A rental firm that hires out omnidirectional load platforms wants a mecanum drive module from us: one powered wheel with its motor and gearing, as a unit that bolts to the vehicle's side. Each vehicle takes four, two of each hand, and we'd build about 300 modules a year. Hirers drive these things hard, so the firm's mechanics must be able to swap a worn roller or a dead motor with hand tools, without opening the gearing.

The wheel is 254 mm across. A set of four carries 1,500 kg, so 3,680 N a wheel. We need 185 N m at the wheel in short peaks, at least 1.2 m/s, and under 15 arcminutes of backlash at the wheel. The vehicle's servo drives suit a 48 V, 750 W motor at 3,000 rpm, give three times rated torque briefly, and want A/B/Z and U/V/W line signals. The motor joint must be the common 80 mm servo face: 70 mm pilot, four screws on 90 mm, plain 19 x 35 mm shaft. The vehicle's side plate has a 115 mm bore and eight holes for M8 on a 135 mm circle. The module goes in from outside through that bore, with at most 195 mm inside the plate's outer face and 165 mm outside it. Keep it under 28 kg. The bearings should last 10,000 hours at full load. It works indoors on flat floors, with dust and wet mopping. The vehicle has its own parking brake.

Aim for a build cost under 1,600 euros. We're a normal drive builder: welding, sheet metal, milling, turning, cylindrical grinding, broaching and hobbing here, but no gear-tooth grinding. Outside we can get castings, forgings, extrusions, moulded rubber and plastics, printed parts, heat treatment, coatings and circuit boards.

# The design

**What the floor does to the wheel**

The static load is 3,680 N, but it doesn't stay in the middle. With rollers at 45 degrees and their axes 100 mm from the wheel's axis, the contact wanders along each roller and so across the wheel. With eight rollers it reaches 100 x tan 22.5° = 41 mm to either side. A mecanum roller also pushes sideways as hard as it pushes forward: at 185 N m that is 185 / 0.127 = 1,460 N, acting at floor level.

**Ratio: a narrow window**

A 750 W motor at 3,000 rpm gives 2.4 N m rated and 7.2 N m peak. At an assumed 93% efficiency, 185 N m needs at least 185 / (7.2 x 0.93) = 27.6:1. A speed of 1.2 m/s is 90 rpm at the wheel, which allows at most 33:1. I take 28:1, which gives 107 rpm and 1.42 m/s.

**Everything through a 115 mm bore**

A motor beside the gearing, with a belt, can't pass the bore, because the motor alone is 80 mm square. So motor, reducer and wheel share one axis. A single planetary stage of 28:1 would need a sun of 4 teeth in a ring of 108. Two stages do it: a sun of 18 gives 1 + 108/18 = 7, and a sun of 36 gives 1 + 108/36 = 4. Both run in the same ring, so one broached part serves both.

**Where the wheel's bearings sit**

A catalogue gearhead could carry the wheel on its shaft. With its bearings 20 mm inside the side plate, the contact's arm would be up to 142 mm, and the moment 520 N m. Instead the reducer's housing, 110 mm across, reaches into the wheel's 114 mm drum. Two 60 x 95 x 18 angular-contact bearings stand there back to back, with their middle 3 mm from the wheel's. The arm falls to 44 mm and the moment to 163 N m.

Their lines of contact meet the axis about 58 mm apart, so the front bearing sees up to 4.7 kN, and 5.7 kN with the side force at rated torque. At a rating of about 33 kN that is (33 / 5.7)³ = 194 million turns, or 30,000 h at 107 rpm. A ground spacer sets the preload and an M60 locknut holds it. The load never passes through the motor.

**Eight rollers held at both ends**

Six rollers would be fewer parts, but each would have to cover 30 degrees either way and taper to 22 mm at its ends, slimmer than its own 24 mm seal. Eight rollers, 130 mm long, taper from 54 to 35 mm. Split rollers on a bracket in the middle would break the tread where the load rolls, so two side plates hold the ends.

Each roller is a TPU tread on a grooved C45 core, which runs on two needle cups and two thrust cages, all behind lip seals. With the load near one end, a cup takes 3,680 x (58.6 + 45.5) / 91.0 = 4.2 kN, against a static rating of about 15 kN. The solid axle bears through a pressed spacer in a cradle in each plate, so the M8 studs only clamp. Under each spacer lies a shim, 0.1 to 0.3 mm thick in steps of 0.02. The last is chosen with a depth gauge before its spacer is pressed on, and leaves at most 0.04 mm of end play, so a spare roller comes ready set. Only the pockets of the two plates differ between left and right hand. One hand is drawn so far.

**Aluminium where the mass is**

The side plates are 7075-T73 and the drum is 6061. In steel they would add about 8 kg before the pockets are cut, too much for the 28 kg limit. The housing, the carrier and the ring stay in 42CrMo4, because bearing seats should grow with their bearings, and the ring carries teeth.

**Gears without tooth grinding**

Ground helical gears would have less backlash, but they would be bought in, against the cost aim. The backlash limit allows hobbed spur teeth of module 0.8. Their backlash gives about 8 arcmin at the wheel, and play in the planets' needles about 5 more. That is 13 arcmin, or 0.48 mm at the tread.

Suns and planets are case-hardened 16MnCr5. The ring is broached in steel already tempered to 300 HB, so no quench distorts it afterwards. At 185 N m each second-stage pin takes 185 / 3 / 0.0288 = 2.1 kN. These pins are held at both ends, in a cage that is one piece with the output carrier. Eight M6 screws on a 46 mm circle, at 10 kN each and friction of 0.12, hold 221 N m between carrier and wheel in torque alone. But the pilot has play, so they carry the wheel's load too: without help from the joint's one dowel, the worst screw sees (185 / 0.023 + 3,680) / 8 = 1.5 kN against 1.2 kN of grip. The pilot must be made to fit without play.

**A motor that comes off alone**

The motor's shaft enters a slit hub, closed by one M5 screw. At 7 kN and friction of 0.12, both halves together hold 2 x 0.12 x 7,000 x 0.0095 = 16 N m, over twice the peak. The hub's own bearing and seal stay in the adapter, so the gearing stays closed when the motor leaves. Only the narrow gap along the first sun's key is open until a shaft fills the hub again.

A catalogue motor fits the same face, but a connector that stands more than 17 mm above its frame hits the bore's edge as the module goes in. I build the motor round a bought frameless stator and rotor, in an extruded shell between two turned shields. Its outlets stay within 54 mm of the axis.

**Making 300 a year**

At this volume most metal parts are turned from bar or tube and milled where needed, without patterns or dies. Bearing seats that must agree are ground in one holding. The two cable outlets are printed in PA12. The treads, 2,400 a year, justify a mould. Bearings, seals, screws, stator, rotor and plugs are bought.

**Signals and cables**

A magnet on the shaft's rear end faces an angle sensor on a round board, whose line drivers send A/B/Z and U/V/W. A brass holder keeps the steel shaft from shorting the magnet's field. One 8 mm power cable and two 5 mm signal cables leave on top. Their outlets squeeze two moulded-on grips onto gaskets, one for the power cable and one for both signal cables. No cable enters the turning wheel.

**Building and repairing it**

The rear main bearing goes into the housing, then the output carrier with its planets, spacer, front bearing, seal and locknut. Ring, first stage and adapter follow from the rear, closed by twelve M5 screws. The wheel is built on the bench and fixed by its eight hub screws, and a push-in cap covers them.

To swap a motor, take out the plug in the adapter, loosen the clamp and undo four screws. To change a roller, prise off the cap, take off the wheel, draw the eight outer studs and remove the outer plate. The reducer stays shut in both cases.

**Check against the brief**

- 254 mm wheel, motor face (70 mm pilot, 90 mm circle, 19 x 35 mm shaft) and eight M8 on 135 mm: met as drawn. Side plate's bore: open, because the ring's rim is drawn at the same 115 mm and needs a tolerance that leaves play.
- 3,680 N a wheel: to be tested. The plate's wall under each nut pocket is only 3 mm thick and sees an estimated 112 MPa once a turn. Rising from zero, that would leave 6061-T6 (97 MPa in fatigue, 310 in tension) a factor of only 1 / (56/97 + 56/310) = 1.3, and a break would drop a laden vehicle. So both plates are 7075-T73, which at about 150 and 500 MPa gives 1 / (56/150 + 56/500) = 2, but costs more. These strengths are for bare metal and anodising lowers them, so the anodised plates must stand a fatigue test before release.
- 185 N m: to be tested. It needs 92% efficiency, and the ring's flanks, tempered but not case-hardened, see an estimated 650 MPa against 770. The carrier's pilot must lose its play first.
- Speed: met, 1.42 m/s against 1.2.
- Backlash: to be tested. The gearing has 13 arcmin calculated, and the rollers' end play comes on top. A plain 0.3 mm of it, set without shims, would add 0.3 / cos 45° = 0.42 mm of lost motion at the tread. That is 11 arcmin more, 24 in all against 15. Shims at the thrust washers cut the end play to 0.04 mm, or 1.5 arcmin, but each roller has to be measured for them. That makes 13 + 1.5 = 14.5 arcmin, too close to the limit to trust on paper, so the total must be measured at the tread. Needles at the loose end of F8 would add about 2 and miss it, so the planets' pins must be matched to them.
- Room: met, 174 of 195 mm inside and 148 of 165 mm outside, over the nuts.
- Mass: estimated at 25 kg, to be weighed.
- 10,000 h: met on paper for the main bearings; all others are to be tested.
- 48 V and 750 W: the stator is rated for both. Whether the closed shell sheds its heat isn't shown, so a run at rated load must measure it.
- Signals: to be tested. The board's outline is drawn, but not its circuit.
- Dust and mopping: to be tested. The gearing, the rollers, the motor's frame and its outlets have seals, but the joint between motor and adapter has none, and must get one if water passes it.
- Hand-tool repair: met, but one roller costs the removal of a whole plate.
- Cost: not costed, so all parts must be priced against the 1,600 euros before release. Hobbed teeth, the shared ring and parts cut from bar serve it.

Two more points stay open. The roller nuts stand 2.5 mm proud of the plates and pass only about 3 mm above the floor, less as the tread gives under load, so this wheel is for flat floors, and the firm must still say how high their joints stand. There is no suspension or brake, so the vehicle must share the load between its wheels and hold itself when parked. The 3,680 N assumes even sharing, which the firm has yet to confirm.

design.py (build123d, millimetres) builds the pieces and their assembly, and ends with product, the parts list, where each made piece names the folder of its shop programs. Its other words: bodies: what moves as one, the first standing still; joins: how the copies of a body hold; joints: a tree, each at 0 in the pose drawn; flexible: thin and springy; couples: gears, screws, belts and cables; cables: drawn only; order: each copy with the way it comes from, and how far; show: about six seconds of the product at work; stands: false if it is held, hung or bolted down; mounted: what a wall, door or bench holds; planet: wheels on a carrier; part_of: the larger machine; carries: the load of its use; yearly: how many are made in a year; spec: the ratings, loads, sizes and flows of such a product; drives: what moves each axis. Part 1 of 3:

FILE: design.py
"""Mecanum wheel drive module: 254 mm wheel, 28:1 planetary reducer, 48 V 750 W servo motor."""
import math
from typing import NamedTuple

from build123d import *


# Pieces are drawn about Z, the axis of the module, with Y toward the cable outlets.
# Stations (names that end in _AT) are measured along that axis from the middle of the wheel.


class Round(NamedTuple):
    """A turned shape. A step is (diameter, to z), or (diameter, to z, end diameter) for a cone; the first starts at z = 0."""
    outside: list
    inside: list = []       # diameter 0 where the piece is solid
    grooves: list = []      # (root diameter, from z, to z), in the outside
    recesses: list = []     # (root diameter, from z, to z), in the bore
    edge: float = 0.5       # lead-in chamfer on every sharp edge

    @property
    def length(self):
        return self.outside[-1][1]


# ---- Fits and threads
SLIP, PRESS, SEAT = 0.04, 0.03, 0.01                # off a pilot, on a pressed shank, on a bearing seat
SPIGOT_PLAY, GLUE_PLAY = 0.08, 0.06                 # off a spigot in aluminium, off a glued shank
NIP, SEAL_GRIP = 0.02, 0.25                         # a bored bearing seat is N7; lip seals are sold oversize
CUP_NIP, RACE, NEEDLE_PLAY = 0.018, 0.004, 0.03     # a drawn cup's seat is N6 and its raceway h5; once pressed in, its needles' bore is F8
SLIDE, LIGHT_SEAT, PILOT_FIT = 0.012, 0.002, 0.015  # a g6 journal, a js5 seat, the motor's h7 pilot
SUN_1_PRESS, SUN_2_PRESS, STATOR_SHRINK = 0.02, 0.04, 0.1       # the stator keeps 0.04 of it when the motor runs 70 K warmer
PITCH = {2.5: 0.45, 3: 0.5, 4: 0.7, 5: 0.8, 6: 1, 8: 1.25, 12: 1.75}
CLEAR = {2.5: 2.9, 3: 3.4, 4: 4.5, 5: 5.5, 6: 6.6}
TAP_RUN_OUT = 2                                     # pitches of drilled hole under a blind thread

# ---- Bought sizes: bore, outside, width
MAIN_BEARING, PILOT_BEARING, INPUT_BEARING = (60, 95, 18), (12, 28, 8), (25, 47, 12)
FRONT_BEARING, REAR_BEARING = (20, 47, 14), (15, 35, 11)
NEEDLES_16, NEEDLES_12, NEEDLES_10 = (16, 22, 16), (12, 18, 16), (10, 14, 12)
THRUST_CAGE, THRUST_WASHER, ROLLER_SHIM = (12.8, 23.8, 2), (12.9, 23.8, 2.4), (13, 19, 0.2)
OUTPUT_SEAL, INPUT_SEAL, ROLLER_SEAL = (80, 100, 7), (30, 47, 7), (18, 24, 3)
BORE_CLIP, SHAFT_CLIP, REAR_CLIP = (42.5, 49.5, 1.75), (23.9, 30, 1.2), (31, 37, 1.5)
PLANET_WASHER, WAVE_SPRING, WAVE_STRIP, WAVES = 1, (28, 34.6, 2), 0.4, 3
O_RING_D, O_RING_CORD, O_RING_GLAND, O_RING_GROOVE = 92, 1.5, 1.2, 2
CARRIER_O_RING_D, CAP_O_RING, CAP_GLAND, CAP_GROOVE = 57, (110, 2), 1.8, 2.7
FRAME_O_RINGS, FRAME_CORD, FRAME_GLAND, FRAME_GROOVE = {"Front": 72, "Rear": 70, "Cover": 64}, 1, 0.8, 1.4
SUN_1_KEY, SUN_2_KEY = (4, 10), (6, 10)                         # DIN 6885: width and height, length
KEY_DEPTH, KEY_RISE = {4: 2.5, 6: 3.5}, {4: 1.8, 6: 2.8}        # DIN 6885: keyway in the shaft, in the hub

# ---- Wheel
WHEEL_D, WHEEL_W = 254, 128
ROLLERS, ROLLER_R, ROLLER_ANGLE = 8, 100, 45
TREAD_L, TREAD_D = 130, WHEEL_D - 2 * ROLLER_R
TREAD_LIP, TREAD_LIP_D, TREAD_ROUND = 1, 24.6, 1    # the tread wraps round the ends of its core
CORE_L = TREAD_L - 2 * TREAD_LIP
CORE_END_D, CORE_D, CORE_WAIST, CORE_BORE = 26.5, 36, 30, 21
CORE_GROOVES, CORE_GROOVE = (22, 32), (3, 1.2)      # key the tread: from the middle; width and depth
AXLE_D, AXLE_ROOT, AXLE_NECK, AXLE_TAP = 20.5, 1, 12.7, 12
SPACER_D, SPACER_GAP = 22, 0.3
SPACER_PILOT, THRUST_PLAY, SEAT_PLAY = 18, 0.02, 0.04                           # the plays are at each end
POCKET_FLOOR, ROLLER_SEAT, NUT_SEAT = 68.5, 71, 78  # these and the next five along the roller, from its middle
SEAL_FROM = CORE_L / 2 - ROLLER_SEAL[2]
SPACER_FROM = SEAL_FROM - SPACER_GAP
THRUST_FROM = SPACER_FROM - ROLLER_SHIM[2] - THRUST_PLAY - THRUST_CAGE[2] - 2 * THRUST_WASHER[2]
CUP_FROM = THRUST_FROM - 0.2 - NEEDLES_16[2]
AXLE_END = POCKET_FLOOR
STUD_D, STUD_THREAD = 8, 14
STUD_L, STUD_SINK, STUD_HOLE, STUD_SOCKET = 32, 10, 8.4, (4, 3.5)
STUD_SET_THREAD = STUD_SINK + PITCH[STUD_D]         # its last turn runs out, and locks the stud in the axle
NUT_WASHER, NUT_POCKET_D = (8.4, 15, 1.6), 21
NUT_POCKET_FILLET = (NUT_POCKET_D - NUT_WASHER[1]) / 2      # the wall that carries the roller is rounded right up to the washer
POCKET_D, POCKET_SLOPE, POCKET_DEPTH, POCKET_FILLET = 38, 13, 32, 2
PLATE_D, PLATE_T, PLATE_ROUND, PLATE_INNER_ROUND, PLATE_RECESS_D, PLATE_RECESS = 238, 18, 3, 2, 164, 2
PLATE_AT = WHEEL_W / 2 - PLATE_T
PLATE_SCREWS, PLATE_PCD, PLATE_COUNTERBORE, PLATE_TAP = 8, 134, (11, 6.5), 11
DRIVER_HOLE = 10.5                                                                  # lets the inner plate's screws through the drum's outer flange
DRUM_D, DRUM_WAIST_D, DRUM_BORE, DRUM_FLANGE, DRUM_SINK = 150, 122, 114, 14, 2
DRUM_AT, DRUM_L, DRUM_WEB = -PLATE_AT - DRUM_SINK, 2 * (PLATE_AT + DRUM_SINK), 12
DOWEL_D, DOWEL_L, DOWEL_ROOM = 6, 16, 0.5       # dowels are shut in between two blind holes
CAP_D, CAP_T, CAP_SKIRT, CAP_WALL, CAP_GROOVE_FROM = 120, 2, 8, 4, 2.5
CAP_PRISE = (117, 1)                            # a step under the rim takes a blade
CAP_LEAD, CAP_LEAD_ANGLE = 1.5, 20              # the cone that closes the cap's O-ring
VENT_D, VENT_R = 3, 50                          # a hole in the drum's web lets out the air behind the cap

# ---- Reducer
MODULE, PRESSURE_ANGLE, BACKLASH = 0.8, 20, 0.025
RING_TEETH, SUN_1_TEETH, SUN_2_TEETH, PLANETS = 108, 18, 36, 3
PLANET_1_TEETH, PLANET_2_TEETH = (RING_TEETH - SUN_1_TEETH) // 2, (RING_TEETH - SUN_2_TEETH) // 2
ORBIT_1, ORBIT_2 = MODULE * (SUN_1_TEETH + PLANET_1_TEETH) / 2, MODULE * (SUN_2_TEETH + PLANET_2_TEETH) / 2
RATIO_1, RATIO_2 = 1 + RING_TEETH / SUN_1_TEETH, 1 + RING_TEETH / SUN_2_TEETH
PLANET_1_W, PLANET_2_W, PLANET_PLAY, PIN_HEAD = 12, 20, 0.2, 1.5
PIN_1_D, PIN_1_L, PIN_2_HOLE = 8, 9.5, 7
CARRIER_1_AT, CARRIER_1_D, CARRIER_1_T, SUN_2_SHANK = -72, 74, 10, 22
SUN_2_CLOCK = 180 / SUN_2_TEETH       # a gap of the second sun faces each planet
SUN_1_AT, SUN_1_SHANK, SUN_1_SHANK_L, SUN_1_W, SUN_KEY_FROM = -99, 12, 13, 13.5, 1.5
SUN_BUTTON = (11, 0.3, 8)             # foot, height, top: the first stage floats between this button on the first sun and the pilot bearing
CARRIER_AT, REAR_MAIN_AT, FRONT_MAIN_AT = -34, -23, -1
CAGE_D, CAGE_BORE, CHEEK_T, MAIN_SHOULDER_D = 81, 32, 5, 69
WINDOW_L = PLANET_2_W + 2 * PLANET_WASHER + PLANET_PLAY
WINDOW_W, WINDOW_ROUND, WINDOW_FLOOR = 42, 5, 7     # the second planets enter their cage through three windows
CAGE_AT = CARRIER_AT - WINDOW_L - CHEEK_T
OUTPUT_AT = DRUM_AT + DRUM_L - DRUM_WEB
OUTPUT_SCREWS, OUTPUT_PCD, OUTPUT_PILOT, OUTPUT_TAP = 8, 46, 30, 11
LOCKNUT_AT, LOCKNUT_L, LOCKNUT_PITCH, LOCKNUT_HOLE = FRONT_MAIN_AT + MAIN_BEARING[2], 18, 1.5, (5, 5)
LOCKNUT_COLLAR, LOCKNUT_PLAIN, LOCK_SCREW = (88, 8), 8, (4, 10)     # diameter and width; the bore that rides on the O-ring; thread and length
LOCK_SCREW_FROM, CARRIER_SEAT_TO, CARRIER_O_RING_AT = LOCKNUT_L - LOCKNUT_COLLAR[1] / 2, LOCKNUT_AT + 6, LOCKNUT_AT + 2.5
HOUSING_AT, HOUSING_END_AT, HOUSING_D = -81, 26, 110
FLANGE_D, FLANGE_T, CHASSIS_HOLES, CHASSIS_PCD = 152, 10, 8, 135
RING_AT, RING_D, RING_PILOT, RING_SCREWS, RING_PCD, RING_TAP = -93, 115, 95.5, 12, 104, 8
RING_DOWEL_D, RING_DOWEL_L, RING_DOWEL_SINK, RING_DOWEL_ANGLE = 4, 14, 5, 255
ADAPTER_AT, ADAPTER_D, ADAPTER_FLATS, ADAPTER_ROUND, ADAPTER_BLOCK, ADAPTER_CONE = -136, 100, 84, 25, 23, 7
NECK_D, ADAPTER_FLANGE_D, ADAPTER_FLANGE_T = 90, 112, 5
INPUT_BEARING_AT, INPUT_SEAL_AT = -103, -112
HUB_AT, COLLAR_D, COLLAR_L, SLIT, CROSS_SLIT = -131, 42, 16, 3, 1.5
CLAMP_OFFSET, CLAMP_SEAT, CLAMP_NOTCH = 14, 7, 10
PLUG_D, PLUG_L, PLUG_SINK, PLUG_TAP = 12, 12, 0.5, 15.5
CLAMP_AT, HUB_O_RING_AT = HUB_AT + COLLAR_L / 2, -105.5

# ---- Motor: the face of the 80 mm servo frame, with a 70 h7 pilot, a 90 mm bolt circle and a plain 19 x 35 shaft
FRAME, MOTOR_PILOT, MOTOR_PILOT_L, MOTOR_PCD, MOTOR_HOLE, MOTOR_TAP = 80, 70, 3, 90, 6.5, 12
SHAFT_D, SHAFT_L = 19, 35
MOTOR_FLANGE_D, MOTOR_FLANGE_T = 106, 6
RIB_AT, RIB_ROUND, CORNER_ROUND, REBATE, BLANK_D = 25, 1.5, 10, (2.5, 1.2), 96      # the grooved corners of shell and shields
TIE_PCD, TIE_ANGLE, COVER_SCREW_ANGLE, TIE_WINDOW, HEAD_NOTCH = 82, 30, 60, (10, 3.5), 9
COVER_AT, REAR_SHIELD_AT, SHELL_AT, SHELL_END_AT = -255, -237, -225, -150
SPIGOT_L, COVER_BORE, COVER_WALL, COVER_SCREW_SINK, COVER_TAP = 3, 66, 2.5, 8, 7.5
STATOR_AT, STATOR_D, STATOR_BORE, STATOR_L, SHELL_BORE, SLOTS, POLES = -202, 74, 44, 40, 72, 12, 10
END_TURNS, AIR_GAP, ROTOR_BORE = 8, 0.5, 24
FRONT_BEARING_AT, REAR_BEARING_AT, SHAFT_AT = -153, -233, -234
MAGNET_D, MAGNET_T, MAGNET_SINK = 6, 2.5, 2
HOLDER_D, HOLDER_L, HOLDER_SHANK = 10, 6.6, (6, 6)                  # keeps the steel shaft from shorting the magnet's field
BOARD_D, BOARD_T, BOARD_FLAT, BOARD_SOCKET_X = 56, 1.6, 19, 7
BOARD_PCD, BOARD_SCREWS, BOARD_ANGLE, BOARD_GAP, BOARD_TAP = 44, 3, 30, 5, 6.5
BOARD_SINK, BOARD_SINK_D = 1.5, 60
POWER_AT, POWER_SIZE, POWER_SCREW, POWER_SCREW_SEAT = -214, (32, 12, 33), (12.5, 18), 6.9     # width, height, length; screw across, along
POWER_CABLE_D, POWER_CABLE_Y, POWER_SLOT_AT, POWER_SLOPE = 8, 5, -207, 5
SIGNAL_AT, SIGNAL_SIZE, SIGNAL_SCREW, SIGNAL_SCREW_SEAT = -254.5, (32, 10.5, 21), (12.5, 4, 14.5), 6.7
SIGNAL_CABLE_D, SIGNAL_CABLE_X, SIGNAL_CABLE_Y, SIGNAL_SLOT_AT, SIGNAL_TAP = 5, 4.2, 3.5, -245.5, 5.5
POWER_ROUND, SIGNAL_ROUND = 4, 1.5
GASKET_T, GASKET_SEATED = 1, 0.8                                    # free, and under its outlet
LEAD_SLOT, OUTLET_ROOM, OUTLET_BACK, OUTLET_ROOF, GROMMET_WALL, GROMMET_L = (14, 7), 16, 2.5, 2, 0.8, 4
GRIP_WALL, GRIP_L, GRIP_FLANGE, GRIP_SQUEEZE = 1, 4, 2, 0.15
OUTLET_Y = FRAME / 2 + GASKET_SEATED
LABEL_SIZE, LABEL_ROUND, LABEL_AT, REAR_LABEL_D = (40, 28, 0.2), 2.5, (-210, -165), 22


def tip_d(teeth):
    return MODULE * (teeth + 2)


def gland(d, middle, width=O_RING_GROOVE):
    """The groove for an O-ring, with its root at d."""
    return d, middle - width / 2, middle + width / 2


def core_d(s):
    """The core's diameter at s from its middle, on the cone."""
    return CORE_D + (CORE_END_D - CORE_D) * (2 * s - CORE_WAIST) / (CORE_L - CORE_WAIST)


# ---- Turned shapes
INNER_PLATE = Round([(PLATE_D, PLATE_T)], [(DRUM_D, DRUM_SINK), (DRUM_BORE, PLATE_T)])
OUTER_PLATE = Round([(PLATE_D, PLATE_T)], [(DRUM_D, DRUM_SINK), (DRUM_BORE, PLATE_T - PLATE_RECESS - CAP_LEAD),
                                           (DRUM_BORE, PLATE_T - PLATE_RECESS, DRUM_BORE + 2 * CAP_LEAD * math.tan(math.radians(CAP_LEAD_ANGLE))), (PLATE_RECESS_D, PLATE_T)])
DRUM = Round([(DRUM_D - SPIGOT_PLAY, DRUM_L)], [(DRUM_BORE, DRUM_L - DRUM_WEB), (OUTPUT_PILOT, DRUM_L)],
             grooves=[(DRUM_WAIST_D, DRUM_FLANGE, DRUM_L - DRUM_FLANGE)], edge=0.8)
CAP = Round([(DRUM_BORE - 2 * SPIGOT_PLAY, CAP_SKIRT), (CAP_PRISE[0], CAP_SKIRT + CAP_PRISE[1]), (CAP_D, CAP_SKIRT + CAP_T)],
            [(DRUM_BORE - 2 * CAP_WALL, CAP_SKIRT), (0, CAP_SKIRT + CAP_T)], grooves=[(DRUM_BORE - 2 * CAP_GLAND, CAP_GROOVE_FROM, CAP_GROOVE_FROM + CAP_GROOVE)], edge=0.3)
CORE = Round([(CORE_END_D, (CORE_L - CORE_WAIST) / 2, CORE_D), (CORE_D, (CORE_L + CORE_WAIST) / 2), (CORE_D, CORE_L, CORE_END_D)],
             [(ROLLER_SEAL[1], CORE_L / 2 - THRUST_FROM), (NEEDLES_16[1] - CUP_NIP, CORE_L / 2 - CUP_FROM), (CORE_BORE, CORE_L / 2 + CUP_FROM),
              (NEEDLES_16[1] - CUP_NIP, CORE_L / 2 + THRUST_FROM), (ROLLER_SEAL[1], CORE_L)],
             grooves=[gland(round(core_d(s) - 2 * CORE_GROOVE[1], 1), CORE_L / 2 + side * s, CORE_GROOVE[0]) for side in (-1, 1) for s in CORE_GROOVES], edge=0.3)
JOURNAL_FROM, JOURNAL_TO = CUP_FROM - AXLE_ROOT, THRUST_FROM - AXLE_ROOT
AXLE = Round([(AXLE_NECK, AXLE_END - JOURNAL_TO), (NEEDLES_16[0] - RACE, AXLE_END - JOURNAL_FROM), (AXLE_D, AXLE_END + JOURNAL_FROM),
              (NEEDLES_16[0] - RACE, AXLE_END + JOURNAL_TO), (AXLE_NECK, 2 * AXLE_END)], edge=0.4)
STUD = Round([(STUD_D, STUD_L)], edge=0.9)
SPACER_L = ROLLER_SEAT - SEAT_PLAY - SPACER_FROM
SPACER = Round([(ROLLER_SEAL[0], TREAD_L / 2 + SPACER_GAP - SPACER_FROM), (SPACER_D, POCKET_FLOOR - SPACER_GAP - SPACER_FROM), (SPACER_PILOT - SLIP, SPACER_L)],
               [(AXLE_NECK - PRESS, AXLE_END - SPACER_FROM), (STUD_HOLE, SPACER_L)], edge=0.4)

HOUSING = Round([(FLANGE_D, FLANGE_T), (HOUSING_D, HOUSING_END_AT - HOUSING_AT)],
                [(RING_PILOT, REAR_MAIN_AT - 4 - HOUSING_AT), (RING_PILOT, REAR_MAIN_AT - 1 - HOUSING_AT, MAIN_BEARING[1] - NIP),
                 (MAIN_BEARING[1] - NIP, REAR_MAIN_AT + MAIN_BEARING[2] - HOUSING_AT), (87, FRONT_MAIN_AT - HOUSING_AT),
                 (MAIN_BEARING[1] - NIP, HOUSING_END_AT - OUTPUT_SEAL[2] - HOUSING_AT), (OUTPUT_SEAL[1], HOUSING_END_AT - HOUSING_AT)])
RING = Round([(RING_D, HOUSING_AT - RING_AT), (RING_PILOT - SLIP, CARRIER_AT - RING_AT)],
             [(ADAPTER_FLANGE_D, ADAPTER_FLANGE_T), (O_RING_D + 2 * O_RING_CORD, ADAPTER_FLANGE_T + O_RING_GLAND), (MODULE * (RING_TEETH - 2), CARRIER_AT - RING_AT)],
             grooves=[gland(RING_PILOT - 2 * O_RING_GLAND, 16)], edge=0.4)
LOCKNUT_BORE = MAIN_BEARING[0] + SPIGOT_PLAY
CARRIER = Round([(CAGE_D, REAR_MAIN_AT - 1 - CAGE_AT), (MAIN_SHOULDER_D, REAR_MAIN_AT - CAGE_AT), (MAIN_BEARING[0] + SEAT, CARRIER_SEAT_TO - CAGE_AT),
                 (MAIN_BEARING[0], OUTPUT_AT - CAGE_AT), (OUTPUT_PILOT - SPIGOT_PLAY, OUTPUT_AT + 8 - CAGE_AT)],
                [(CAGE_BORE, CARRIER_AT - CAGE_AT), (PILOT_BEARING[1] - NIP, CARRIER_AT + PILOT_BEARING[2] + 1 - CAGE_AT), (22, CARRIER_AT + PILOT_BEARING[2] + 4 - CAGE_AT),
                 (0, OUTPUT_AT + 8 - CAGE_AT)],
                grooves=[(MAIN_BEARING[0] - 2.2, CARRIER_SEAT_TO - 0.5 - CAGE_AT, CARRIER_SEAT_TO + 2.5 - CAGE_AT), gland(LOCKNUT_BORE - 2 * O_RING_GLAND, CARRIER_O_RING_AT - CAGE_AT)], edge=0.8)
# The spacer is ground to suit its housing and bearings, so that they have 1 kN of preload with the locknut tight on it, at 120 N m
MAIN_SPACER_AT = REAR_MAIN_AT + MAIN_BEARING[2]
MAIN_SPACER = Round([(MAIN_SHOULDER_D, FRONT_MAIN_AT - MAIN_SPACER_AT)], [(MAIN_BEARING[0] + 0.2, FRONT_MAIN_AT - MAIN_SPACER_AT)], edge=0.3)
LOCKNUT = Round([(MAIN_SHOULDER_D, 1.5), (OUTPUT_SEAL[0], LOCKNUT_L - LOCKNUT_COLLAR[1]), (LOCKNUT_COLLAR[0], LOCKNUT_L)], [(LOCKNUT_BORE, LOCKNUT_PLAIN), (MAIN_BEARING[0], LOCKNUT_L)])
CARRIER_1 = Round([(CARRIER_1_D, CARRIER_1_T)], [(SUN_2_SHANK, CARRIER_1_T)])
SUN_1 = Round([(SUN_1_SHANK + SUN_1_PRESS, SUN_1_SHANK_L), (tip_d(SUN_1_TEETH), SUN_1_SHANK_L + SUN_1_W), (SUN_BUTTON[0], SUN_1_SHANK_L + SUN_1_W + SUN_BUTTON[1], SUN_BUTTON[2])], edge=0.3)
SUN_2_FROM, SUN_2_TO = CARRIER_1_T + 2.5, CARRIER_AT - 0.5 - CARRIER_1_AT
SUN_2 = Round([(SUN_2_SHANK + SUN_2_PRESS, CARRIER_1_T), (26, SUN_2_FROM), (tip_d(SUN_2_TEETH), SUN_2_TO), (16, SUN_2_TO + 1.5),
               (PILOT_BEARING[0] - SLIDE, SUN_2_TO + 1.5 + PILOT_BEARING[2])], edge=0.4)
PLANET_1 = Round([(tip_d(PLANET_1_TEETH), PLANET_1_W)], [(NEEDLES_10[1] - CUP_NIP, PLANET_1_W)], edge=0.4)
PLANET_2 = Round([(tip_d(PLANET_2_TEETH), PLANET_2_W)], [(NEEDLES_12[1] - CUP_NIP, PLANET_2_W)], edge=0.4)
PIN_1_SEAT = PIN_HEAD + PLANET_PLAY + PLANET_1_W + PLANET_WASHER
PIN_1 = Round([(17, PIN_HEAD), (NEEDLES_10[0] - RACE, PIN_1_SEAT), (PIN_1_D + PRESS, PIN_1_SEAT + PIN_1_L)], edge=0.3)
PIN_2 = Round([(NEEDLES_12[0] + PRESS, CHEEK_T), (NEEDLES_12[0] - RACE, CHEEK_T + WINDOW_L + PIN_2_HOLE)], edge=0.5)       # tight in the cheek, which it enters last
INPUT_CLIP_AT = INPUT_BEARING_AT + INPUT_BEARING[2]
HUB = Round([(COLLAR_D, COLLAR_L), (INPUT_SEAL[0], INPUT_BEARING_AT - HUB_AT), (INPUT_BEARING[0] + LIGHT_SEAT, SUN_1_AT + SUN_1_SHANK_L - HUB_AT)],
            [(SHAFT_D, ADAPTER_AT + SHAFT_L + 1 - HUB_AT), (SUN_1_SHANK, SUN_1_AT + SUN_1_SHANK_L - HUB_AT)],
            grooves=[(SHAFT_CLIP[0], INPUT_CLIP_AT - HUB_AT, INPUT_CLIP_AT + SHAFT_CLIP[2] + 0.1 - HUB_AT)],
            recesses=[gland(SHAFT_D + 2 * O_RING_GLAND, HUB_O_RING_AT - HUB_AT)], edge=0.4)       # stops the grease that passes the first sun's key
ADAPTER_DOWEL_HOLE = RING_DOWEL_L - RING_DOWEL_SINK - (HOUSING_AT - RING_AT - ADAPTER_FLANGE_T) + DOWEL_ROOM
ADAPTER_L = RING_AT + ADAPTER_FLANGE_T - ADAPTER_AT
ADAPTER = Round([(ADAPTER_D, ADAPTER_BLOCK), (ADAPTER_D, ADAPTER_BLOCK + ADAPTER_CONE, NECK_D), (NECK_D, RING_AT - ADAPTER_AT), (ADAPTER_FLANGE_D - SLIP, ADAPTER_L)],
                [(MOTOR_PILOT, MOTOR_PILOT_L + 1), (56, INPUT_SEAL_AT - ADAPTER_AT), (INPUT_SEAL[1], INPUT_SEAL_AT + INPUT_SEAL[2] - ADAPTER_AT),
                 (42, INPUT_BEARING_AT - ADAPTER_AT), (INPUT_BEARING[1], ADAPTER_L)],
                recesses=[(BORE_CLIP[1], INPUT_CLIP_AT - ADAPTER_AT, INPUT_CLIP_AT + BORE_CLIP[2] + 0.1 - ADAPTER_AT)], edge=0.4)

FRONT_SHIELD_AT, STATOR_SEAT = SHELL_END_AT - SPIGOT_L, STATOR_D - STATOR_SHRINK
FRONT_FACE = ADAPTER_AT - FRONT_SHIELD_AT
FRONT_SHIELD = Round([(STATOR_SEAT - SPIGOT_PLAY, SPIGOT_L), (BLANK_D, FRONT_FACE - MOTOR_FLANGE_T), (MOTOR_FLANGE_D, FRONT_FACE), (MOTOR_PILOT - PILOT_FIT, FRONT_FACE + MOTOR_PILOT_L)],
                     [(FRONT_BEARING[1] - NIP, FRONT_BEARING[2]), (40, FRONT_BEARING[2] + 1), (26, FRONT_FACE + MOTOR_PILOT_L)],
                     grooves=[gland(STATOR_SEAT - 2 * FRAME_GLAND, SPIGOT_L / 2, FRAME_GROOVE)], edge=0.3)
SHELL = Round([(BLANK_D, SHELL_END_AT - SHELL_AT)], [(SHELL_BORE, STATOR_AT - SHELL_AT), (STATOR_SEAT, SHELL_END_AT - SHELL_AT)], edge=0.4)
REAR_SHIELD_T = SHELL_AT - REAR_SHIELD_AT
REAR_FACE_AT, REAR_CLIP_AT, REAR_BOSS_AT = REAR_SHIELD_AT - SPIGOT_L, REAR_BEARING_AT + REAR_BEARING[2] + 0.5, SHELL_AT + 7
FRAME_O_RING_AT = {"Front": FRONT_SHIELD_AT + SPIGOT_L / 2, "Rear": SHELL_AT + SPIGOT_L, "Cover": REAR_FACE_AT + SPIGOT_L / 2}
REAR_SHIELD = Round([(COVER_BORE - SPIGOT_PLAY, SPIGOT_L), (BLANK_D, SHELL_AT - REAR_FACE_AT), (SHELL_BORE - SPIGOT_PLAY, REAR_BOSS_AT - REAR_FACE_AT)],
                    [(BOARD_SINK_D, BOARD_SINK), (24, REAR_BEARING_AT - WAVE_SPRING[2] - REAR_FACE_AT), (REAR_BEARING[1], REAR_BOSS_AT - REAR_FACE_AT)],
                    grooves=[gland(bore - 2 * FRAME_GLAND, FRAME_O_RING_AT[joint] - REAR_FACE_AT, FRAME_GROOVE) for joint, bore in (("Cover", COVER_BORE), ("Rear", SHELL_BORE))],
                    recesses=[(REAR_CLIP[1], REAR_CLIP_AT - REAR_FACE_AT, REAR_CLIP_AT + REAR_CLIP[2] + 0.1 - REAR_FACE_AT)], edge=0.3)
BOARD_AT = REAR_FACE_AT + BOARD_SINK - BOARD_GAP - BOARD_T
COVER = Round([(BLANK_D, REAR_SHIELD_AT - COVER_AT)], [(0, COVER_WALL), (COVER_BORE, REAR_SHIELD_AT - COVER_AT)])
SHAFT = Round([(REAR_BEARING[0] + SEAT, REAR_BEARING_AT + REAR_BEARING[2] - SHAFT_AT), (20, STATOR_AT - SHAFT_AT),
               (ROTOR_BORE + PRESS, STATOR_AT + STATOR_L - SHAFT_AT), (28, FRONT_BEARING_AT - SHAFT_AT), (FRONT_BEARING[0] + SEAT, ADAPTER_AT - SHAFT_AT),
               (SHAFT_D - SEAT, ADAPTER_AT + SHAFT_L - SHAFT_AT)], [(HOLDER_SHANK[0], HOLDER_SHANK[1] + 1), (0, ADAPTER_AT + SHAFT_L - SHAFT_AT)])
HOLDER = Round([(HOLDER_D, HOLDER_L), (HOLDER_SHANK[0] - GLUE_PLAY, HOLDER_L + HOLDER_SHANK[1])], [(MAGNET_D + 0.1, MAGNET_SINK), (0, HOLDER_L + HOLDER_SHANK[1])], edge=0.3)


# ---- Sketches and features that several pieces share
def contour(steps, edge, bore=False):
    """The (radius, z) corners of an outside or a bore, with its sharp edges broken."""
    corners, z = [], 0
    for d, to, *end in steps:
        corners += [p for p in ((d / 2, z), ((end[0] if end else d) / 2, to)) if p not in corners[-1:]]
        z = to
    far = 1000 if bore else 0
    path, points = [(far, 0), *corners, (far, z)], []
    for a, b, c in zip(path, path[1:], path[2:]):
        u, v = Vector(*b) - Vector(*a), Vector(*c) - Vector(*b)
        turn = u.normalized().cross(v.normalized()).Z * (-1 if bore else 1)
        size = min(edge, u.length / 2, v.length / 2)
        if turn > 0.99 and b[0] > 0 and size > 0.1:
            points += [tuple(Vector(*b) - u.normalized() * size)[:2], tuple(Vector(*b) + v.normalized() * size)[:2]]
        else:
            points.append(b)
    return points


def section(shape):
    """The half section of a turned shape, to be revolved about Z."""
    with BuildSketch(Plane.XZ) as half:
        Polygon((0, 0), *contour(shape.outside, shape.edge), (0, shape.length), align=None)
        if shape.inside:
            Polygon((-1, 0), *contour(shape.inside, shape.edge, bore=True), (-1, shape.length), align=None, mode=Mode.SUBTRACT)
        for d, start, end in shape.grooves:
            with Locations((d / 2, start)):
                Rectangle(WHEEL_D, end - start, align=Align.MIN, mode=Mode.SUBTRACT)
        for d, start, end in shape.recesses:
            with Locations((0, start)):
                Rectangle(d / 2, end - start, align=Align.MIN, mode=Mode.SUBTRACT)
    return half.sketch


def polar(radius, angle):
    return radius * math.cos(math.radians(angle)), radius * math.sin(math.radians(angle))


def bolt_circle(pcd, count, start=0):
    return [polar(pcd / 2, start + 360 * k / count) for k in range(count)]


def holes(points, z, up=True):
    """The mouths of holes in the face at z, which looks up or down."""
    return [Pos(x, y, z) * Rot(0 if up else 180, 0, 0) for x, y in points]


def blind_thread(size, depth):
    """The room of a blind tapped hole, with its mouth at the origin."""
    core, bottom = (size - PITCH[size]) / 2, depth + TAP_RUN_OUT * PITCH[size]
    with BuildPart() as hole:
        with BuildSketch(Plane.XZ):
            Polygon((0, 0), (0, -bottom - core * math.tan(math.radians(20))), (core, -bottom), (core, -depth), (size / 2, -depth), (size / 2, 0), align=None)
        revolve(axis=Axis.Z)
    return hole.part


def flanks(teeth, inner, outer, thicker):
    """For each involute tooth, three points up one flank and three down the other."""
    pressure = math.radians(PRESSURE_ANGLE)
    base = MODULE * teeth / 2 * math.cos(pressure)

    def half_angle(radius):
        roll = math.acos(min(base / radius, 1))
        return math.degrees((math.pi / 2 + thicker / MODULE) / teeth + math.tan(pressure) - pressure - math.tan(roll) + roll)

    radii = (inner, MODULE * teeth / 2, outer)
    return [[polar(r, 360 * k / teeth - half_angle(r)) for r in radii] + [polar(r, 360 * k / teeth + half_angle(r)) for r in radii[::-1]] for k in range(teeth)]


def ring_flanks():
    return flanks(RING_TEETH, MODULE * (RING_TEETH / 2 - 1.1), MODULE * (RING_TEETH / 2 + 1.25), BACKLASH)


def toothed(teeth, z):
    """The outline through the flanks of all teeth."""
    with BuildSketch(Plane.XY.offset(z)) as outline:
        with BuildLine():
            for tooth, following in zip(teeth, teeth[1:] + teeth[:1]):
                ThreePointArc(*tooth[:3])
                Line(*tooth[2:4])
                ThreePointArc(*tooth[3:])
                Line(tooth[5], following[0])
        make_face()
    return outline.sketch


def tooth_gaps(teeth, z):
    """What the hob takes out of a spur gear's blank."""
    with BuildSketch(Plane.XY.offset(z)) as gaps:
        Circle(tip_d(teeth) / 2 + 1)
        add(toothed(flanks(teeth, MODULE * (teeth / 2 - 1.25), tip_d(teeth) / 2 + 0.05, -BACKLASH), 0), mode=Mode.SUBTRACT)
    return gaps.sketch


def shaft_keyway(shaft_d, key, start, length):
    """The floor of a keyway on the +X side of a shaft."""
    with BuildSketch(Plane.YZ.offset(shaft_d / 2 - KEY_DEPTH[key[0]])) as floor:
        with Locations((0, start + length / 2)):
            SlotOverall(length, key[0], rotation=90)
    return floor.sketch


def hub_keyway(bore_d, key, z):
    """The section of a keyway on the +X side of a bore."""
    with BuildSketch(Plane.XY.offset(z)) as slot:
        Rectangle(bore_d / 2 + KEY_RISE[key[0]], key[0], align=(Align.MIN, Align.CENTER))
    return slot.sketch


def adapter_outline():
    """A square whose corners are round enough to let the ring screws pass."""
    with BuildSketch() as outline:
        RectangleRounded(ADAPTER_FLATS, ADAPTER_FLATS, ADAPTER_ROUND)
    return outline.sketch


def motor_outline():
    """The square of the motor with a groove in each corner, through which the flange screws are reached."""
    with BuildSketch() as outline:
        Rectangle(FRAME, 2 * RIB_AT)
        Rectangle(2 * RIB_AT, FRAME)
        fillet([v for v in outline.vertices() if abs(abs(v.X) - abs(v.Y)) < 0.01], CORNER_ROUND)
        fillet([v for v in outline.vertices() if max(abs(v.X), abs(v.Y)) > FRAME / 2 - 0.01], RIB_ROUND)
    return outline.sketch


def shell_outline():
    """The motor's outline, with a rebate along each rib."""
    with BuildSketch() as outline:
        add(motor_outline())
        with PolarLocations(0, 4), Locations([(FRAME / 2, side * RIB_AT) for side in (-1, 1)]):
            RectangleRounded(2 * REBATE[1], 2 * REBATE[0], 0.5, mode=Mode.SUBTRACT)
    return outline.sketch


def cover_outline(*patterns):
    """The motor's outline, with its ribs cut back for the screw heads of each pattern."""
    with BuildSketch() as outline:
        add(motor_outline())
        with PolarLocations(0, 4), Locations([(x - HEAD_NOTCH / 2, y - HEAD_NOTCH / 2) for (x, y), *_ in patterns]):
            RectangleRounded(FRAME / 4, FRAME / 4, HEAD_NOTCH / 2, align=Align.MIN, mode=Mode.SUBTRACT)
    return outline.sketch


def screw_notches(points, seat, width):
    """The seats of screw heads, open to the sides."""
    with BuildSketch(Plane.XZ.offset(-seat)) as notches:
        with Locations([(x + math.copysign(width / 2, x), z) for x, z in points]):
            SlotOverall(2 * width, width)
    return notches.sketch


def tread_curve(count=6):
    """(radius, z) along a roller whose outline, seen along the wheel's axis, lies on the wheel's circle."""
    slant = math.radians(ROLLER_ANGLE)

    def point(t):
        radius = math.hypot(1, math.cos(slant) * math.tan(t)) * (WHEEL_D / 2 * math.cos(t) - ROLLER_R)
        return radius, ROLLER_R * math.cos(slant) ** 2 / math.sin(slant) * math.tan(t) + WHEEL_D / 2 * math.sin(slant) * math.sin(t)

    end = 0.4
    for _ in range(20):
        end *= TREAD_L / 2 / point(end)[1]
    return [point(end * k / count) for k in range(-count, count + 1)]


def roller_axis(k):
    """The middle of a roller in the wheel, with Z along its axle."""
    return Rot(0, 0, 360 * k / ROLLERS) * Pos(ROLLER_R, 0, 0) * Rot(ROLLER_ANGLE, 0, 0)


def roller_pocket():
    """The room in a side plate for the end of a roller, its stud and its nut, along the roller's axis.
    The spacer's pilot lies in a cradle, which takes the floor's load off the stud and opens toward the rollers' side of the plate."""
    mouth = POCKET_D / 2 + POCKET_DEPTH * math.tan(math.radians(POCKET_SLOPE))
    with BuildPart() as pocket:
        with BuildSketch(Plane.XZ) as half:
            Polygon((0, POCKET_FLOOR - POCKET_DEPTH), (mouth, POCKET_FLOOR - POCKET_DEPTH), (POCKET_D / 2, POCKET_FLOOR), (STUD_HOLE / 2, POCKET_FLOOR),
                    (STUD_HOLE / 2, NUT_SEAT), (NUT_POCKET_D / 2, NUT_SEAT), (NUT_POCKET_D / 2, NUT_SEAT + 2 * PLATE_T), (0, NUT_SEAT + 2 * PLATE_T), align=None)
            fillet([v for v in half.vertices() if abs(v.X - POCKET_D / 2) < 0.01], POCKET_FILLET)
            fillet([v for v in half.vertices() if abs(v.X - NUT_POCKET_D / 2) < 0.01 and abs(v.Y - NUT_SEAT) < 0.01], NUT_POCKET_FILLET)
        revolve(axis=Axis.Z)
        with BuildSketch(Plane.XY.offset(POCKET_FLOOR)):
            with Locations((0, -SPACER_PILOT / 4)):
                SlotCenterToCenter(SPACER_PILOT / 2, SPACER_PILOT, rotation=90)
        extrude(amount=ROLLER_SEAT - POCKET_FLOOR)
    return pocket.part


def outlet_outline(size, radius):
    """The foot of a cable outlet, which runs along Y from 0."""
    with BuildSketch() as outline:
        RectangleRounded(size[0], size[2], radius, align=(Align.CENTER, Align.MIN))
    return outline.sketch


def grip_section(cable_d, spacing=0, more=0):
    """The waist of a cord grip, and its notch in the outlet: flat below and round over its cables."""
    radius = cable_d / 2 + GRIP_WALL
    with BuildSketch() as waist:
        with Locations((0, -more)):
            Rectangle(spacing + 2 * (radius + more), 2 * (radius + more), align=(Align.CENTER, Align.MIN))
        fillet(waist.vertices().group_by(Axis.Y)[-1], radius + more - 0.5)
    return waist.sketch


# ---- Hole patterns
INNER_BOLTS, OUTER_BOLTS = bolt_circle(PLATE_PCD, PLATE_SCREWS), bolt_circle(PLATE_PCD, PLATE_SCREWS, 180 / PLATE_SCREWS)
PLATE_DOWEL, INNER_DOWEL = ([polar(PLATE_PCD / 2, side * 90 / PLATE_SCREWS)] for side in (1, -1))     # the inner plate is turned over
POCKET_PLACES = [Pos(0, 0, -PLATE_AT) * roller_axis(k) for k in range(ROLLERS)]
OUTPUT_BOLTS, OUTPUT_DOWEL = bolt_circle(OUTPUT_PCD, OUTPUT_SCREWS, 180 / OUTPUT_SCREWS), [polar(OUTPUT_PCD / 2, 0)]
DRUM_VENT = [polar(VENT_R, 180)]
RING_BOLTS, RING_DOWEL = bolt_circle(RING_PCD, RING_SCREWS), [polar(RING_PCD / 2, RING_DOWEL_ANGLE)]
CHASSIS_BOLTS, MOTOR_BOLTS = bolt_circle(CHASSIS_PCD, CHASSIS_HOLES), bolt_circle(MOTOR_PCD, 4, 45)
TIE_BOLTS, COVER_BOLTS = bolt_circle(TIE_PCD, 4, TIE_ANGLE), bolt_circle(TIE_PCD, 4, COVER_SCREW_ANGLE)
BOARD_BOLTS = bolt_circle(BOARD_PCD, BOARD_SCREWS, BOARD_ANGLE)
PINS_1, PINS_2 = bolt_circle(2 * ORBIT_1, PLANETS), bolt_circle(2 * ORBIT_2, PLANETS)
LOCKNUT_HOLES = bolt_circle((MAIN_BEARING[0] + LOCKNUT_COLLAR[0]) / 2, 4, 45)
LOCK_SCREW_AXES = [Pos(0, 0, LOCK_SCREW_FROM) * Rot(0, 0, angle) * Rot(0, 90, 0) for angle in (0, 90)]
POWER_BOLTS = [(side * POWER_SCREW[0], POWER_SCREW[1]) for side in (-1, 1)]                     # across and along the outlet
SIGNAL_BOLTS = [(side * SIGNAL_SCREW[0], z) for side in (-1, 1) for z in SIGNAL_SCREW[1:]]
POWER_GASKET = (POWER_SIZE, POWER_ROUND, POWER_SLOT_AT - POWER_AT, POWER_BOLTS, CLEAR[3])
SIGNAL_GASKET = (SIGNAL_SIZE, SIGNAL_ROUND, SIGNAL_SLOT_AT - SIGNAL_AT, SIGNAL_BOLTS, CLEAR[2.5])
GASKET_WINDOW = [size + 2 * GROMMET_WALL for size in LEAD_SLOT]
UPWARD = Rot(-90, 0, 0)                                                                         # turns Z onto Y


# ---- Wheel
def plate_section(shape):
    with BuildSketch(Plane.XZ) as half:
        Rectangle(PLATE_D / 2, PLATE_T, align=Align.MIN)
        Polygon((0, 0), *contour(shape.inside, shape.edge, bore=True), (0, PLATE_T), align=None, mode=Mode.SUBTRACT)
        fillet(half.vertices().group_by(Axis.X)[-1].sort_by(Axis.Y)[-1], PLATE_ROUND)
        fillet(half.vertices().group_by(Axis.X)[-1].sort_by(Axis.Y)[0], PLATE_INNER_ROUND)
    return half.sketch


def make_inner_plate():
    with BuildPart() as plate:
        revolve(plate_section(INNER_PLATE), Axis.Z)
        with Locations(holes(INNER_BOLTS, DRUM_SINK, up=False)):
            add(blind_thread(6, PLATE_TAP), mode=Mode.SUBTRACT)
        with Locations(holes(INNER_DOWEL, DRUM_SINK, up=False)):
            Hole(DOWEL_D / 2, DOWEL_L / 2 + DOWEL_ROOM)
        with Locations(POCKET_PLACES):
            add(roller_pocket(), mode=Mode.SUBTRACT)
    return plate.part


def make_outer_plate():
    with BuildPart() as plate:
        revolve(plate_section(OUTER_PLATE), Axis.Z)
        with Locations(holes(OUTER_BOLTS, PLATE_T - PLATE_RECESS)):
            CounterBoreHole(CLEAR[6] / 2, PLATE_COUNTERBORE[0] / 2, PLATE_COUNTERBORE[1])
        with Locations(holes(PLATE_DOWEL, DRUM_SINK, up=False)):
            Hole(DOWEL_D / 2, DOWEL_L / 2 + DOWEL_ROOM)
        with Locations(POCKET_PLACES):
            add(roller_pocket(), mode=Mode.SUBTRACT)
    return plate.part


def make_hub_drum():
    with BuildPart() as drum:
        revolve(section(DRUM), Axis.Z)
        with Locations(holes(OUTER_BOLTS, DRUM_L)):
            Hole(6 / 2, DRUM_FLANGE)
        with Locations(holes(INNER_BOLTS, DRUM_L)):
            CounterBoreHole(CLEAR[6] / 2, DRIVER_HOLE / 2, DRUM_FLANGE)
        with Locations(OUTPUT_BOLTS):
            Hole(CLEAR[6] / 2)
        with Locations(DRUM_VENT):
            Hole(VENT_D / 2)
        with Locations(holes(PLATE_DOWEL, 0, up=False) + holes(PLATE_DOWEL, DRUM_L)):
            Hole(DOWEL_D / 2, DOWEL_L / 2)
        with Locations(holes(OUTPUT_DOWEL, DRUM_L - DRUM_WEB, up=False)):
            Hole(DOWEL_D / 2, DOWEL_L / 2 + DOWEL_ROOM)
    return drum.part


def make_hub_cap():
    with BuildPart() as cap:
        revolve(section(CAP), Axis.Z)
    return cap.part


def make_roller_core():
    with BuildPart() as core:
        revolve(section(CORE), Axis.Z)
    return core.part


def tread_section():
    """The half section of the tread, about the core's origin."""
    curve = [(r, z + CORE_L / 2) for r, z in tread_curve()]
    with BuildSketch(Plane.XZ) as half:
        with BuildLine():
            Spline(curve)
            Polyline(curve[-1], (TREAD_LIP_D / 2, curve[-1][1]), (TREAD_LIP_D / 2, curve[0][1]), curve[0])
        make_face()
        fillet(half.vertices().group_by(Axis.X)[-1], TREAD_ROUND)
    return half.sketch


def make_roller_tread():
    with BuildPart() as tread:
        revolve(tread_section(), Axis.Z)
        revolve(section(CORE._replace(inside=[])), Axis.Z, mode=Mode.SUBTRACT)
    return tread.part


def make_roller_axle():
    with BuildPart() as axle:
        revolve(section(AXLE), Axis.Z)
        shoulders = axle.faces().filter_by(Plane.XY).sort_by(Axis.Z)[1:-1]
        fillet([shoulder.inner_wires()[0].edge() for shoulder in shoulders], AXLE_ROOT)
        with Locations(holes([(0, 0)], 0, up=False) + holes([(0, 0)], AXLE.length)):
            add(blind_thread(STUD_D, AXLE_TAP), mode=Mode.SUBTRACT)
    return axle.part


def make_roller_stud():
    with BuildPart() as stud:
        revolve(section(STUD), Axis.Z)
        with BuildSketch(Plane.XY.offset(STUD_L)):
            RegularPolygon(STUD_SOCKET[0] / 2, 6, major_radius=False)       # a key drives the stud home and holds it against its nut
        extrude(amount=-STUD_SOCKET[1], mode=Mode.SUBTRACT)
        with Locations((0, 0, STUD_L)):
            Hole(STUD_SOCKET[0] / 2 + 0.05, STUD_SOCKET[1] + 1)
    return stud.part


def make_roller_spacer():
    with BuildPart() as spacer:
        revolve(section(SPACER), Axis.Z)
    return spacer.part


# ---- Reducer
def make_reducer_housing():
    with BuildPart() as housing:
        revolve(section(HOUSING), Axis.Z)
        with Locations(CHASSIS_BOLTS):
            Hole(8 / 2)     # M8 for the chassis
        with Locations(holes(RING_BOLTS, 0, up=False)):
            add(blind_thread(5, RING_TAP), mode=Mode.SUBTRACT)
        with Locations(holes(RING_DOWEL, 0, up=False)):
            Hole(RING_DOWEL_D / 2, RING_DOWEL_SINK)
    return housing.part


def make_ring_gear():
    with BuildPart() as ring:
        revolve(section(RING), Axis.Z)
        extrude(toothed(ring_flanks(), 0), RING.length, mode=Mode.SUBTRACT)
        with Locations(RING_BOLTS):
            Hole(CLEAR[5] / 2)
        with Locations(RING_DOWEL):
            Hole(RING_DOWEL_D / 2)
    return ring.part


def cage_window():
    """The room for a second planet between the cheek and the carrier's flange, open toward +X."""
    with BuildPart() as window:
        with BuildSketch(Plane.YZ):
            with Locations((0, CHEEK_T)):
                RectangleRounded(WINDOW_W, WINDOW_L, WINDOW_ROUND, align=(Align.CENTER, Align.MIN))
        extrude(amount=CAGE_D / 2)
    return window.part


def make_output_carrier():
    with BuildPart() as carrier:
        revolve(section(CARRIER), Axis.Z)
        with PolarLocations(WINDOW_FLOOR, PLANETS):
            add(cage_window(), mode=Mode.SUBTRACT)
        with Locations(holes(PINS_2, 0, up=False)):
            Hole(NEEDLES_12[0] / 2, PIN_2.length)
        with Locations(holes(OUTPUT_BOLTS, OUTPUT_AT - CAGE_AT)):
            add(blind_thread(6, OUTPUT_TAP), mode=Mode.SUBTRACT)
        with Locations(holes(OUTPUT_DOWEL, OUTPUT_AT - CAGE_AT)):
            Hole(DOWEL_D / 2, DOWEL_L / 2)
    return carrier.part


def make_bearing_spacer():
    with BuildPart() as spacer:
        revolve(section(MAIN_SPACER), Axis.Z)
    return spacer.part


def make_locknut():
    with BuildPart() as nut:
        revolve(section(LOCKNUT), Axis.Z)
        with Locations(holes(LOCKNUT_HOLES, LOCKNUT_L)):
            Hole(LOCKNUT_HOLE[0] / 2, LOCKNUT_HOLE[1])      # for a pin spanner
        with Locations([axis * Pos(0, 0, LOCKNUT_COLLAR[0] / 2) for axis in LOCK_SCREW_AXES]):
            Hole(LOCK_SCREW[0] / 2, LOCKNUT_COLLAR[0] / 2)
    return nut.part

def make_first_carrier():
    with BuildPart() as carrier:
        revolve(section(CARRIER_1), Axis.Z)
        extrude(hub_keyway(SUN_2_SHANK, SUN_2_KEY, 0), CARRIER_1_T, mode=Mode.SUBTRACT)
        with Locations(PINS_1):
            Hole(PIN_1_D / 2)
    return carrier.part


def make_first_sun():
    with BuildPart() as sun:
        revolve(section(SUN_1), Axis.Z)
        extrude(tooth_gaps(SUN_1_TEETH, SUN_1_SHANK_L), SUN_1_W, mode=Mode.SUBTRACT)
        extrude(shaft_keyway(SUN_1_SHANK, SUN_1_KEY, SUN_KEY_FROM, SUN_1_KEY[1]), SUN_1_KEY[0], mode=Mode.SUBTRACT)
    return sun.part


def make_second_sun():
    with BuildPart() as sun:
        revolve(section(SUN_2), Axis.Z)
        extrude(tooth_gaps(SUN_2_TEETH, SUN_2_FROM), SUN_2_TO - SUN_2_FROM, mode=Mode.SUBTRACT)
        keyway = shaft_keyway(SUN_2_SHANK, SUN_2_KEY, SUN_KEY_FROM, SUN_2_KEY[1])
        extrude(keyway.rotate(Axis.Z, -SUN_2_CLOCK), SUN_2_KEY[0], mode=Mode.SUBTRACT)
    return sun.part


def make_first_planet():
    with BuildPart() as planet:
        revolve(section(PLANET_1), Axis.Z)
        extrude(tooth_gaps(PLANET_1_TEETH, 0), PLANET_1_W, mode=Mode.SUBTRACT)
    return planet.part


def make_second_planet():
    with BuildPart() as planet:
        revolve(section(PLANET_2), Axis.Z)
        extrude(tooth_gaps(PLANET_2_TEETH, 0), PLANET_2_W, mode=Mode.SUBTRACT)
    return planet.part


def make_first_pin():
    with BuildPart() as pin:
        revolve(section(PIN_1), Axis.Z)
    return pin.part


def make_second_pin():
    with BuildPart() as pin:
        revolve(section(PIN_2), Axis.Z)
    return pin.part


def make_input_hub():
    with BuildPart() as hub:
        revolve(section(HUB), Axis.Z)
        extrude(hub_keyway(SUN_1_SHANK, SUN_1_KEY, 0), HUB.length, mode=Mode.SUBTRACT)
        Box(COLLAR_D, SLIT, COLLAR_L, align=(Align.MAX, Align.CENTER, Align.MIN), mode=Mode.SUBTRACT)
        with Locations((0, 0, COLLAR_L)):
            Box(COLLAR_D, COLLAR_D, CROSS_SLIT, align=(Align.MAX, Align.CENTER, Align.MIN), mode=Mode.SUBTRACT)
        extrude(screw_notches([(-CLAMP_OFFSET, COLLAR_L / 2)], CLAMP_SEAT, CLAMP_NOTCH), -COLLAR_D, mode=Mode.SUBTRACT)
        with Locations(Pos(-CLAMP_OFFSET, CLAMP_SEAT, COLLAR_L / 2) * UPWARD):
            Hole(CLEAR[5] / 2, CLAMP_SEAT)
            Hole(5 / 2, COLLAR_D)
    return hub.part


def make_motor_adapter():
    with BuildPart() as adapter:
        revolve(section(ADAPTER), Axis.Z)
        with BuildSketch():
            Circle(ADAPTER_D)
            add(adapter_outline(), mode=Mode.SUBTRACT)
        extrude(amount=RING_AT - ADAPTER_AT, mode=Mode.SUBTRACT)
        with Locations(holes(RING_BOLTS, ADAPTER_L)):
            Hole(CLEAR[5] / 2, ADAPTER_FLANGE_T)
        with Locations(holes(RING_DOWEL, ADAPTER_L)):
            Hole(RING_DOWEL_D / 2, ADAPTER_DOWEL_HOLE)
        with Locations(holes(MOTOR_BOLTS, 0, up=False)):
            add(blind_thread(5, MOTOR_TAP), mode=Mode.SUBTRACT)
        with Locations(Pos(-CLAMP_OFFSET, ADAPTER_FLATS / 2, CLAMP_AT - ADAPTER_AT) * UPWARD):
            Hole(PLUG_D / 2, PLUG_TAP)
            Hole((PLUG_D - PITCH[PLUG_D]) / 2, ADAPTER_FLATS / 3)
    return adapter.part


# ---- Motor
def make_front_shield():
    with BuildPart() as shield:
        revolve(section(FRONT_SHIELD), Axis.Z)
        with BuildSketch():
            Circle(FRAME)
            add(motor_outline(), mode=Mode.SUBTRACT)
        extrude(amount=FRONT_FACE - MOTOR_FLANGE_T, mode=Mode.SUBTRACT)
        Box(FRAME, FRAME, 2 * FRONT_SHIELD.length, mode=Mode.INTERSECT)
        with Locations(MOTOR_BOLTS):
            Hole(MOTOR_HOLE / 2)
        with Locations(holes(TIE_BOLTS, FRONT_FACE)):
            CounterBoreHole(4 / 2, TIE_WINDOW[0] / 2, TIE_WINDOW[1])
    return shield.part


def make_motor_shell():
    with BuildPart() as shell:
        extrude(shell_outline(), SHELL.length)
        with BuildSketch(Plane.XZ):
            Polygon((0, 0), *contour(SHELL.inside, SHELL.edge, bore=True), (0, SHELL.length), align=None)
        revolve(axis=Axis.Z, mode=Mode.SUBTRACT)
        with Locations(TIE_BOLTS):
            Hole(CLEAR[4] / 2)
        with BuildSketch(Plane.XZ):
            with Locations((0, POWER_SLOT_AT - SHELL_AT)):
                SlotOverall(*LEAD_SLOT)
            with Locations([(x, POWER_AT + z - SHELL_AT) for x, z in POWER_BOLTS]):
                Circle(3 / 2)
        extrude(amount=-FRAME, mode=Mode.SUBTRACT)
    return shell.part


def make_rear_shield():
    with BuildPart() as shield:
        revolve(section(REAR_SHIELD), Axis.Z)
        extrude(motor_outline(), REAR_SHIELD.length, mode=Mode.INTERSECT)
        with Locations(TIE_BOLTS):
            Hole(CLEAR[4] / 2)
        with Locations(holes(COVER_BOLTS, SPIGOT_L, up=False)):
            add(blind_thread(3, COVER_TAP), mode=Mode.SUBTRACT)
        with Locations(holes(BOARD_BOLTS, BOARD_SINK, up=False)):
            add(blind_thread(3, BOARD_TAP), mode=Mode.SUBTRACT)
    return shield.part


def make_rear_cover():
    with BuildPart() as cover:
        revolve(section(COVER), Axis.Z)
        extrude(cover_outline(TIE_BOLTS), COVER.length, mode=Mode.INTERSECT)
        with BuildSketch():
            Circle(FRAME)
            add(cover_outline(TIE_BOLTS, COVER_BOLTS), mode=Mode.SUBTRACT)
        extrude(amount=COVER_SCREW_SINK, mode=Mode.SUBTRACT)
        with Locations(COVER_BOLTS):
            Hole(CLEAR[3] / 2)
        with BuildSketch(Plane.XZ):
            with Locations((0, SIGNAL_SLOT_AT - COVER_AT)):
                SlotOverall(*LEAD_SLOT)
        extrude(amount=-FRAME, mode=Mode.SUBTRACT)
        with Locations([Pos(x, FRAME / 2, SIGNAL_AT + z - COVER_AT) * UPWARD for x, z in SIGNAL_BOLTS]):
            add(blind_thread(2.5, SIGNAL_TAP), mode=Mode.SUBTRACT)
    return cover.part


def make_motor_shaft():
    with BuildPart() as shaft:
        revolve(section(SHAFT), Axis.Z)
    return shaft.part


def make_magnet_holder():
    with BuildPart() as holder:
        revolve(section(HOLDER), Axis.Z)
    return holder.part


def outlet_room(size):
    """The hollow of a cable outlet."""
    with BuildPart() as room:
        with BuildSketch(Plane.XZ):
            with Locations((0, OUTLET_BACK)):
                Rectangle(OUTLET_ROOM, size[2] - GRIP_L - OUTLET_BACK, align=(Align.CENTER, Align.MIN))
        extrude(amount=OUTLET_ROOF - size[1])
    return room.part


def rear_top_edge(part):
    return part.edges().filter_by(Axis.X).group_by(Axis.Y)[-1].sort_by(Axis.Z)[0]


def make_power_outlet():
    width, height, length = POWER_SIZE
    room = outlet_room(POWER_SIZE)
    room = room.chamfer(POWER_SLOPE - 1.5, None, [rear_top_edge(room)])
    with BuildPart() as outlet:
        with BuildSketch():
            Polygon((-width / 2, 0), (width / 2, 0), (width / 2, height / 2), (width / 3, height), (-width / 3, height), (-width / 2, height / 2), align=None)
        extrude(amount=length)
        with BuildSketch(Plane.YZ):
            Polygon((height - POWER_SLOPE, 0), (height, 0), (height, POWER_SLOPE), align=None)
        extrude(amount=width, both=True, mode=Mode.SUBTRACT)
        with BuildSketch(Plane.XZ):
            add(outlet_outline(POWER_SIZE, POWER_ROUND))
        extrude(amount=-height, mode=Mode.INTERSECT)
        add(room, mode=Mode.SUBTRACT)
        with BuildSketch(Plane.XY.offset(length)):
            add(grip_section(POWER_CABLE_D))
        extrude(amount=-GRIP_L, mode=Mode.SUBTRACT)
        extrude(screw_notches(POWER_BOLTS, POWER_SCREW_SEAT, 6.2), -height, mode=Mode.SUBTRACT)
        with Locations([Pos(x, height, z) * UPWARD for x, z in POWER_BOLTS]):
            Hole(CLEAR[3] / 2)
    return outlet.part


def make_signal_outlet():
    _, height, length = SIGNAL_SIZE
    with BuildPart() as outlet:
        with BuildSketch(Plane.XZ):
            add(outlet_outline(SIGNAL_SIZE, SIGNAL_ROUND))
        extrude(amount=-height)
        fillet(outlet.edges().group_by(Axis.Y)[-1], 0.8)
        extrude(screw_notches(SIGNAL_BOLTS, SIGNAL_SCREW_SEAT, 5.6), -height, mode=Mode.SUBTRACT)
        add(outlet_room(SIGNAL_SIZE), mode=Mode.SUBTRACT)
        with BuildSketch(Plane.XY.offset(length)):
            add(grip_section(SIGNAL_CABLE_D, 2 * SIGNAL_CABLE_X))
        extrude(amount=-GRIP_L, mode=Mode.SUBTRACT)
        with Locations([Pos(x, height, z) * UPWARD for x, z in SIGNAL_BOLTS]):
            Hole(CLEAR[2.5] / 2)
    return outlet.part


def gasket_sketch(size, radius, slot_at, bolts, hole):
    with BuildSketch() as sketch:
        add(outlet_outline(size, radius))
        with Locations((0, slot_at)):
            SlotOverall(*GASKET_WINDOW, mode=Mode.SUBTRACT)
        with Locations(bolts):
            Circle(hole / 2, mode=Mode.SUBTRACT)
    return sketch.sketch


def make_power_gasket():
    with BuildPart() as gasket:
        extrude(gasket_sketch(*POWER_GASKET), GASKET_T)
    return gasket.part


def make_signal_gasket():
    with BuildPart() as gasket:
        extrude(gasket_sketch(*SIGNAL_GASKET), GASKET_T)
    return gasket.part
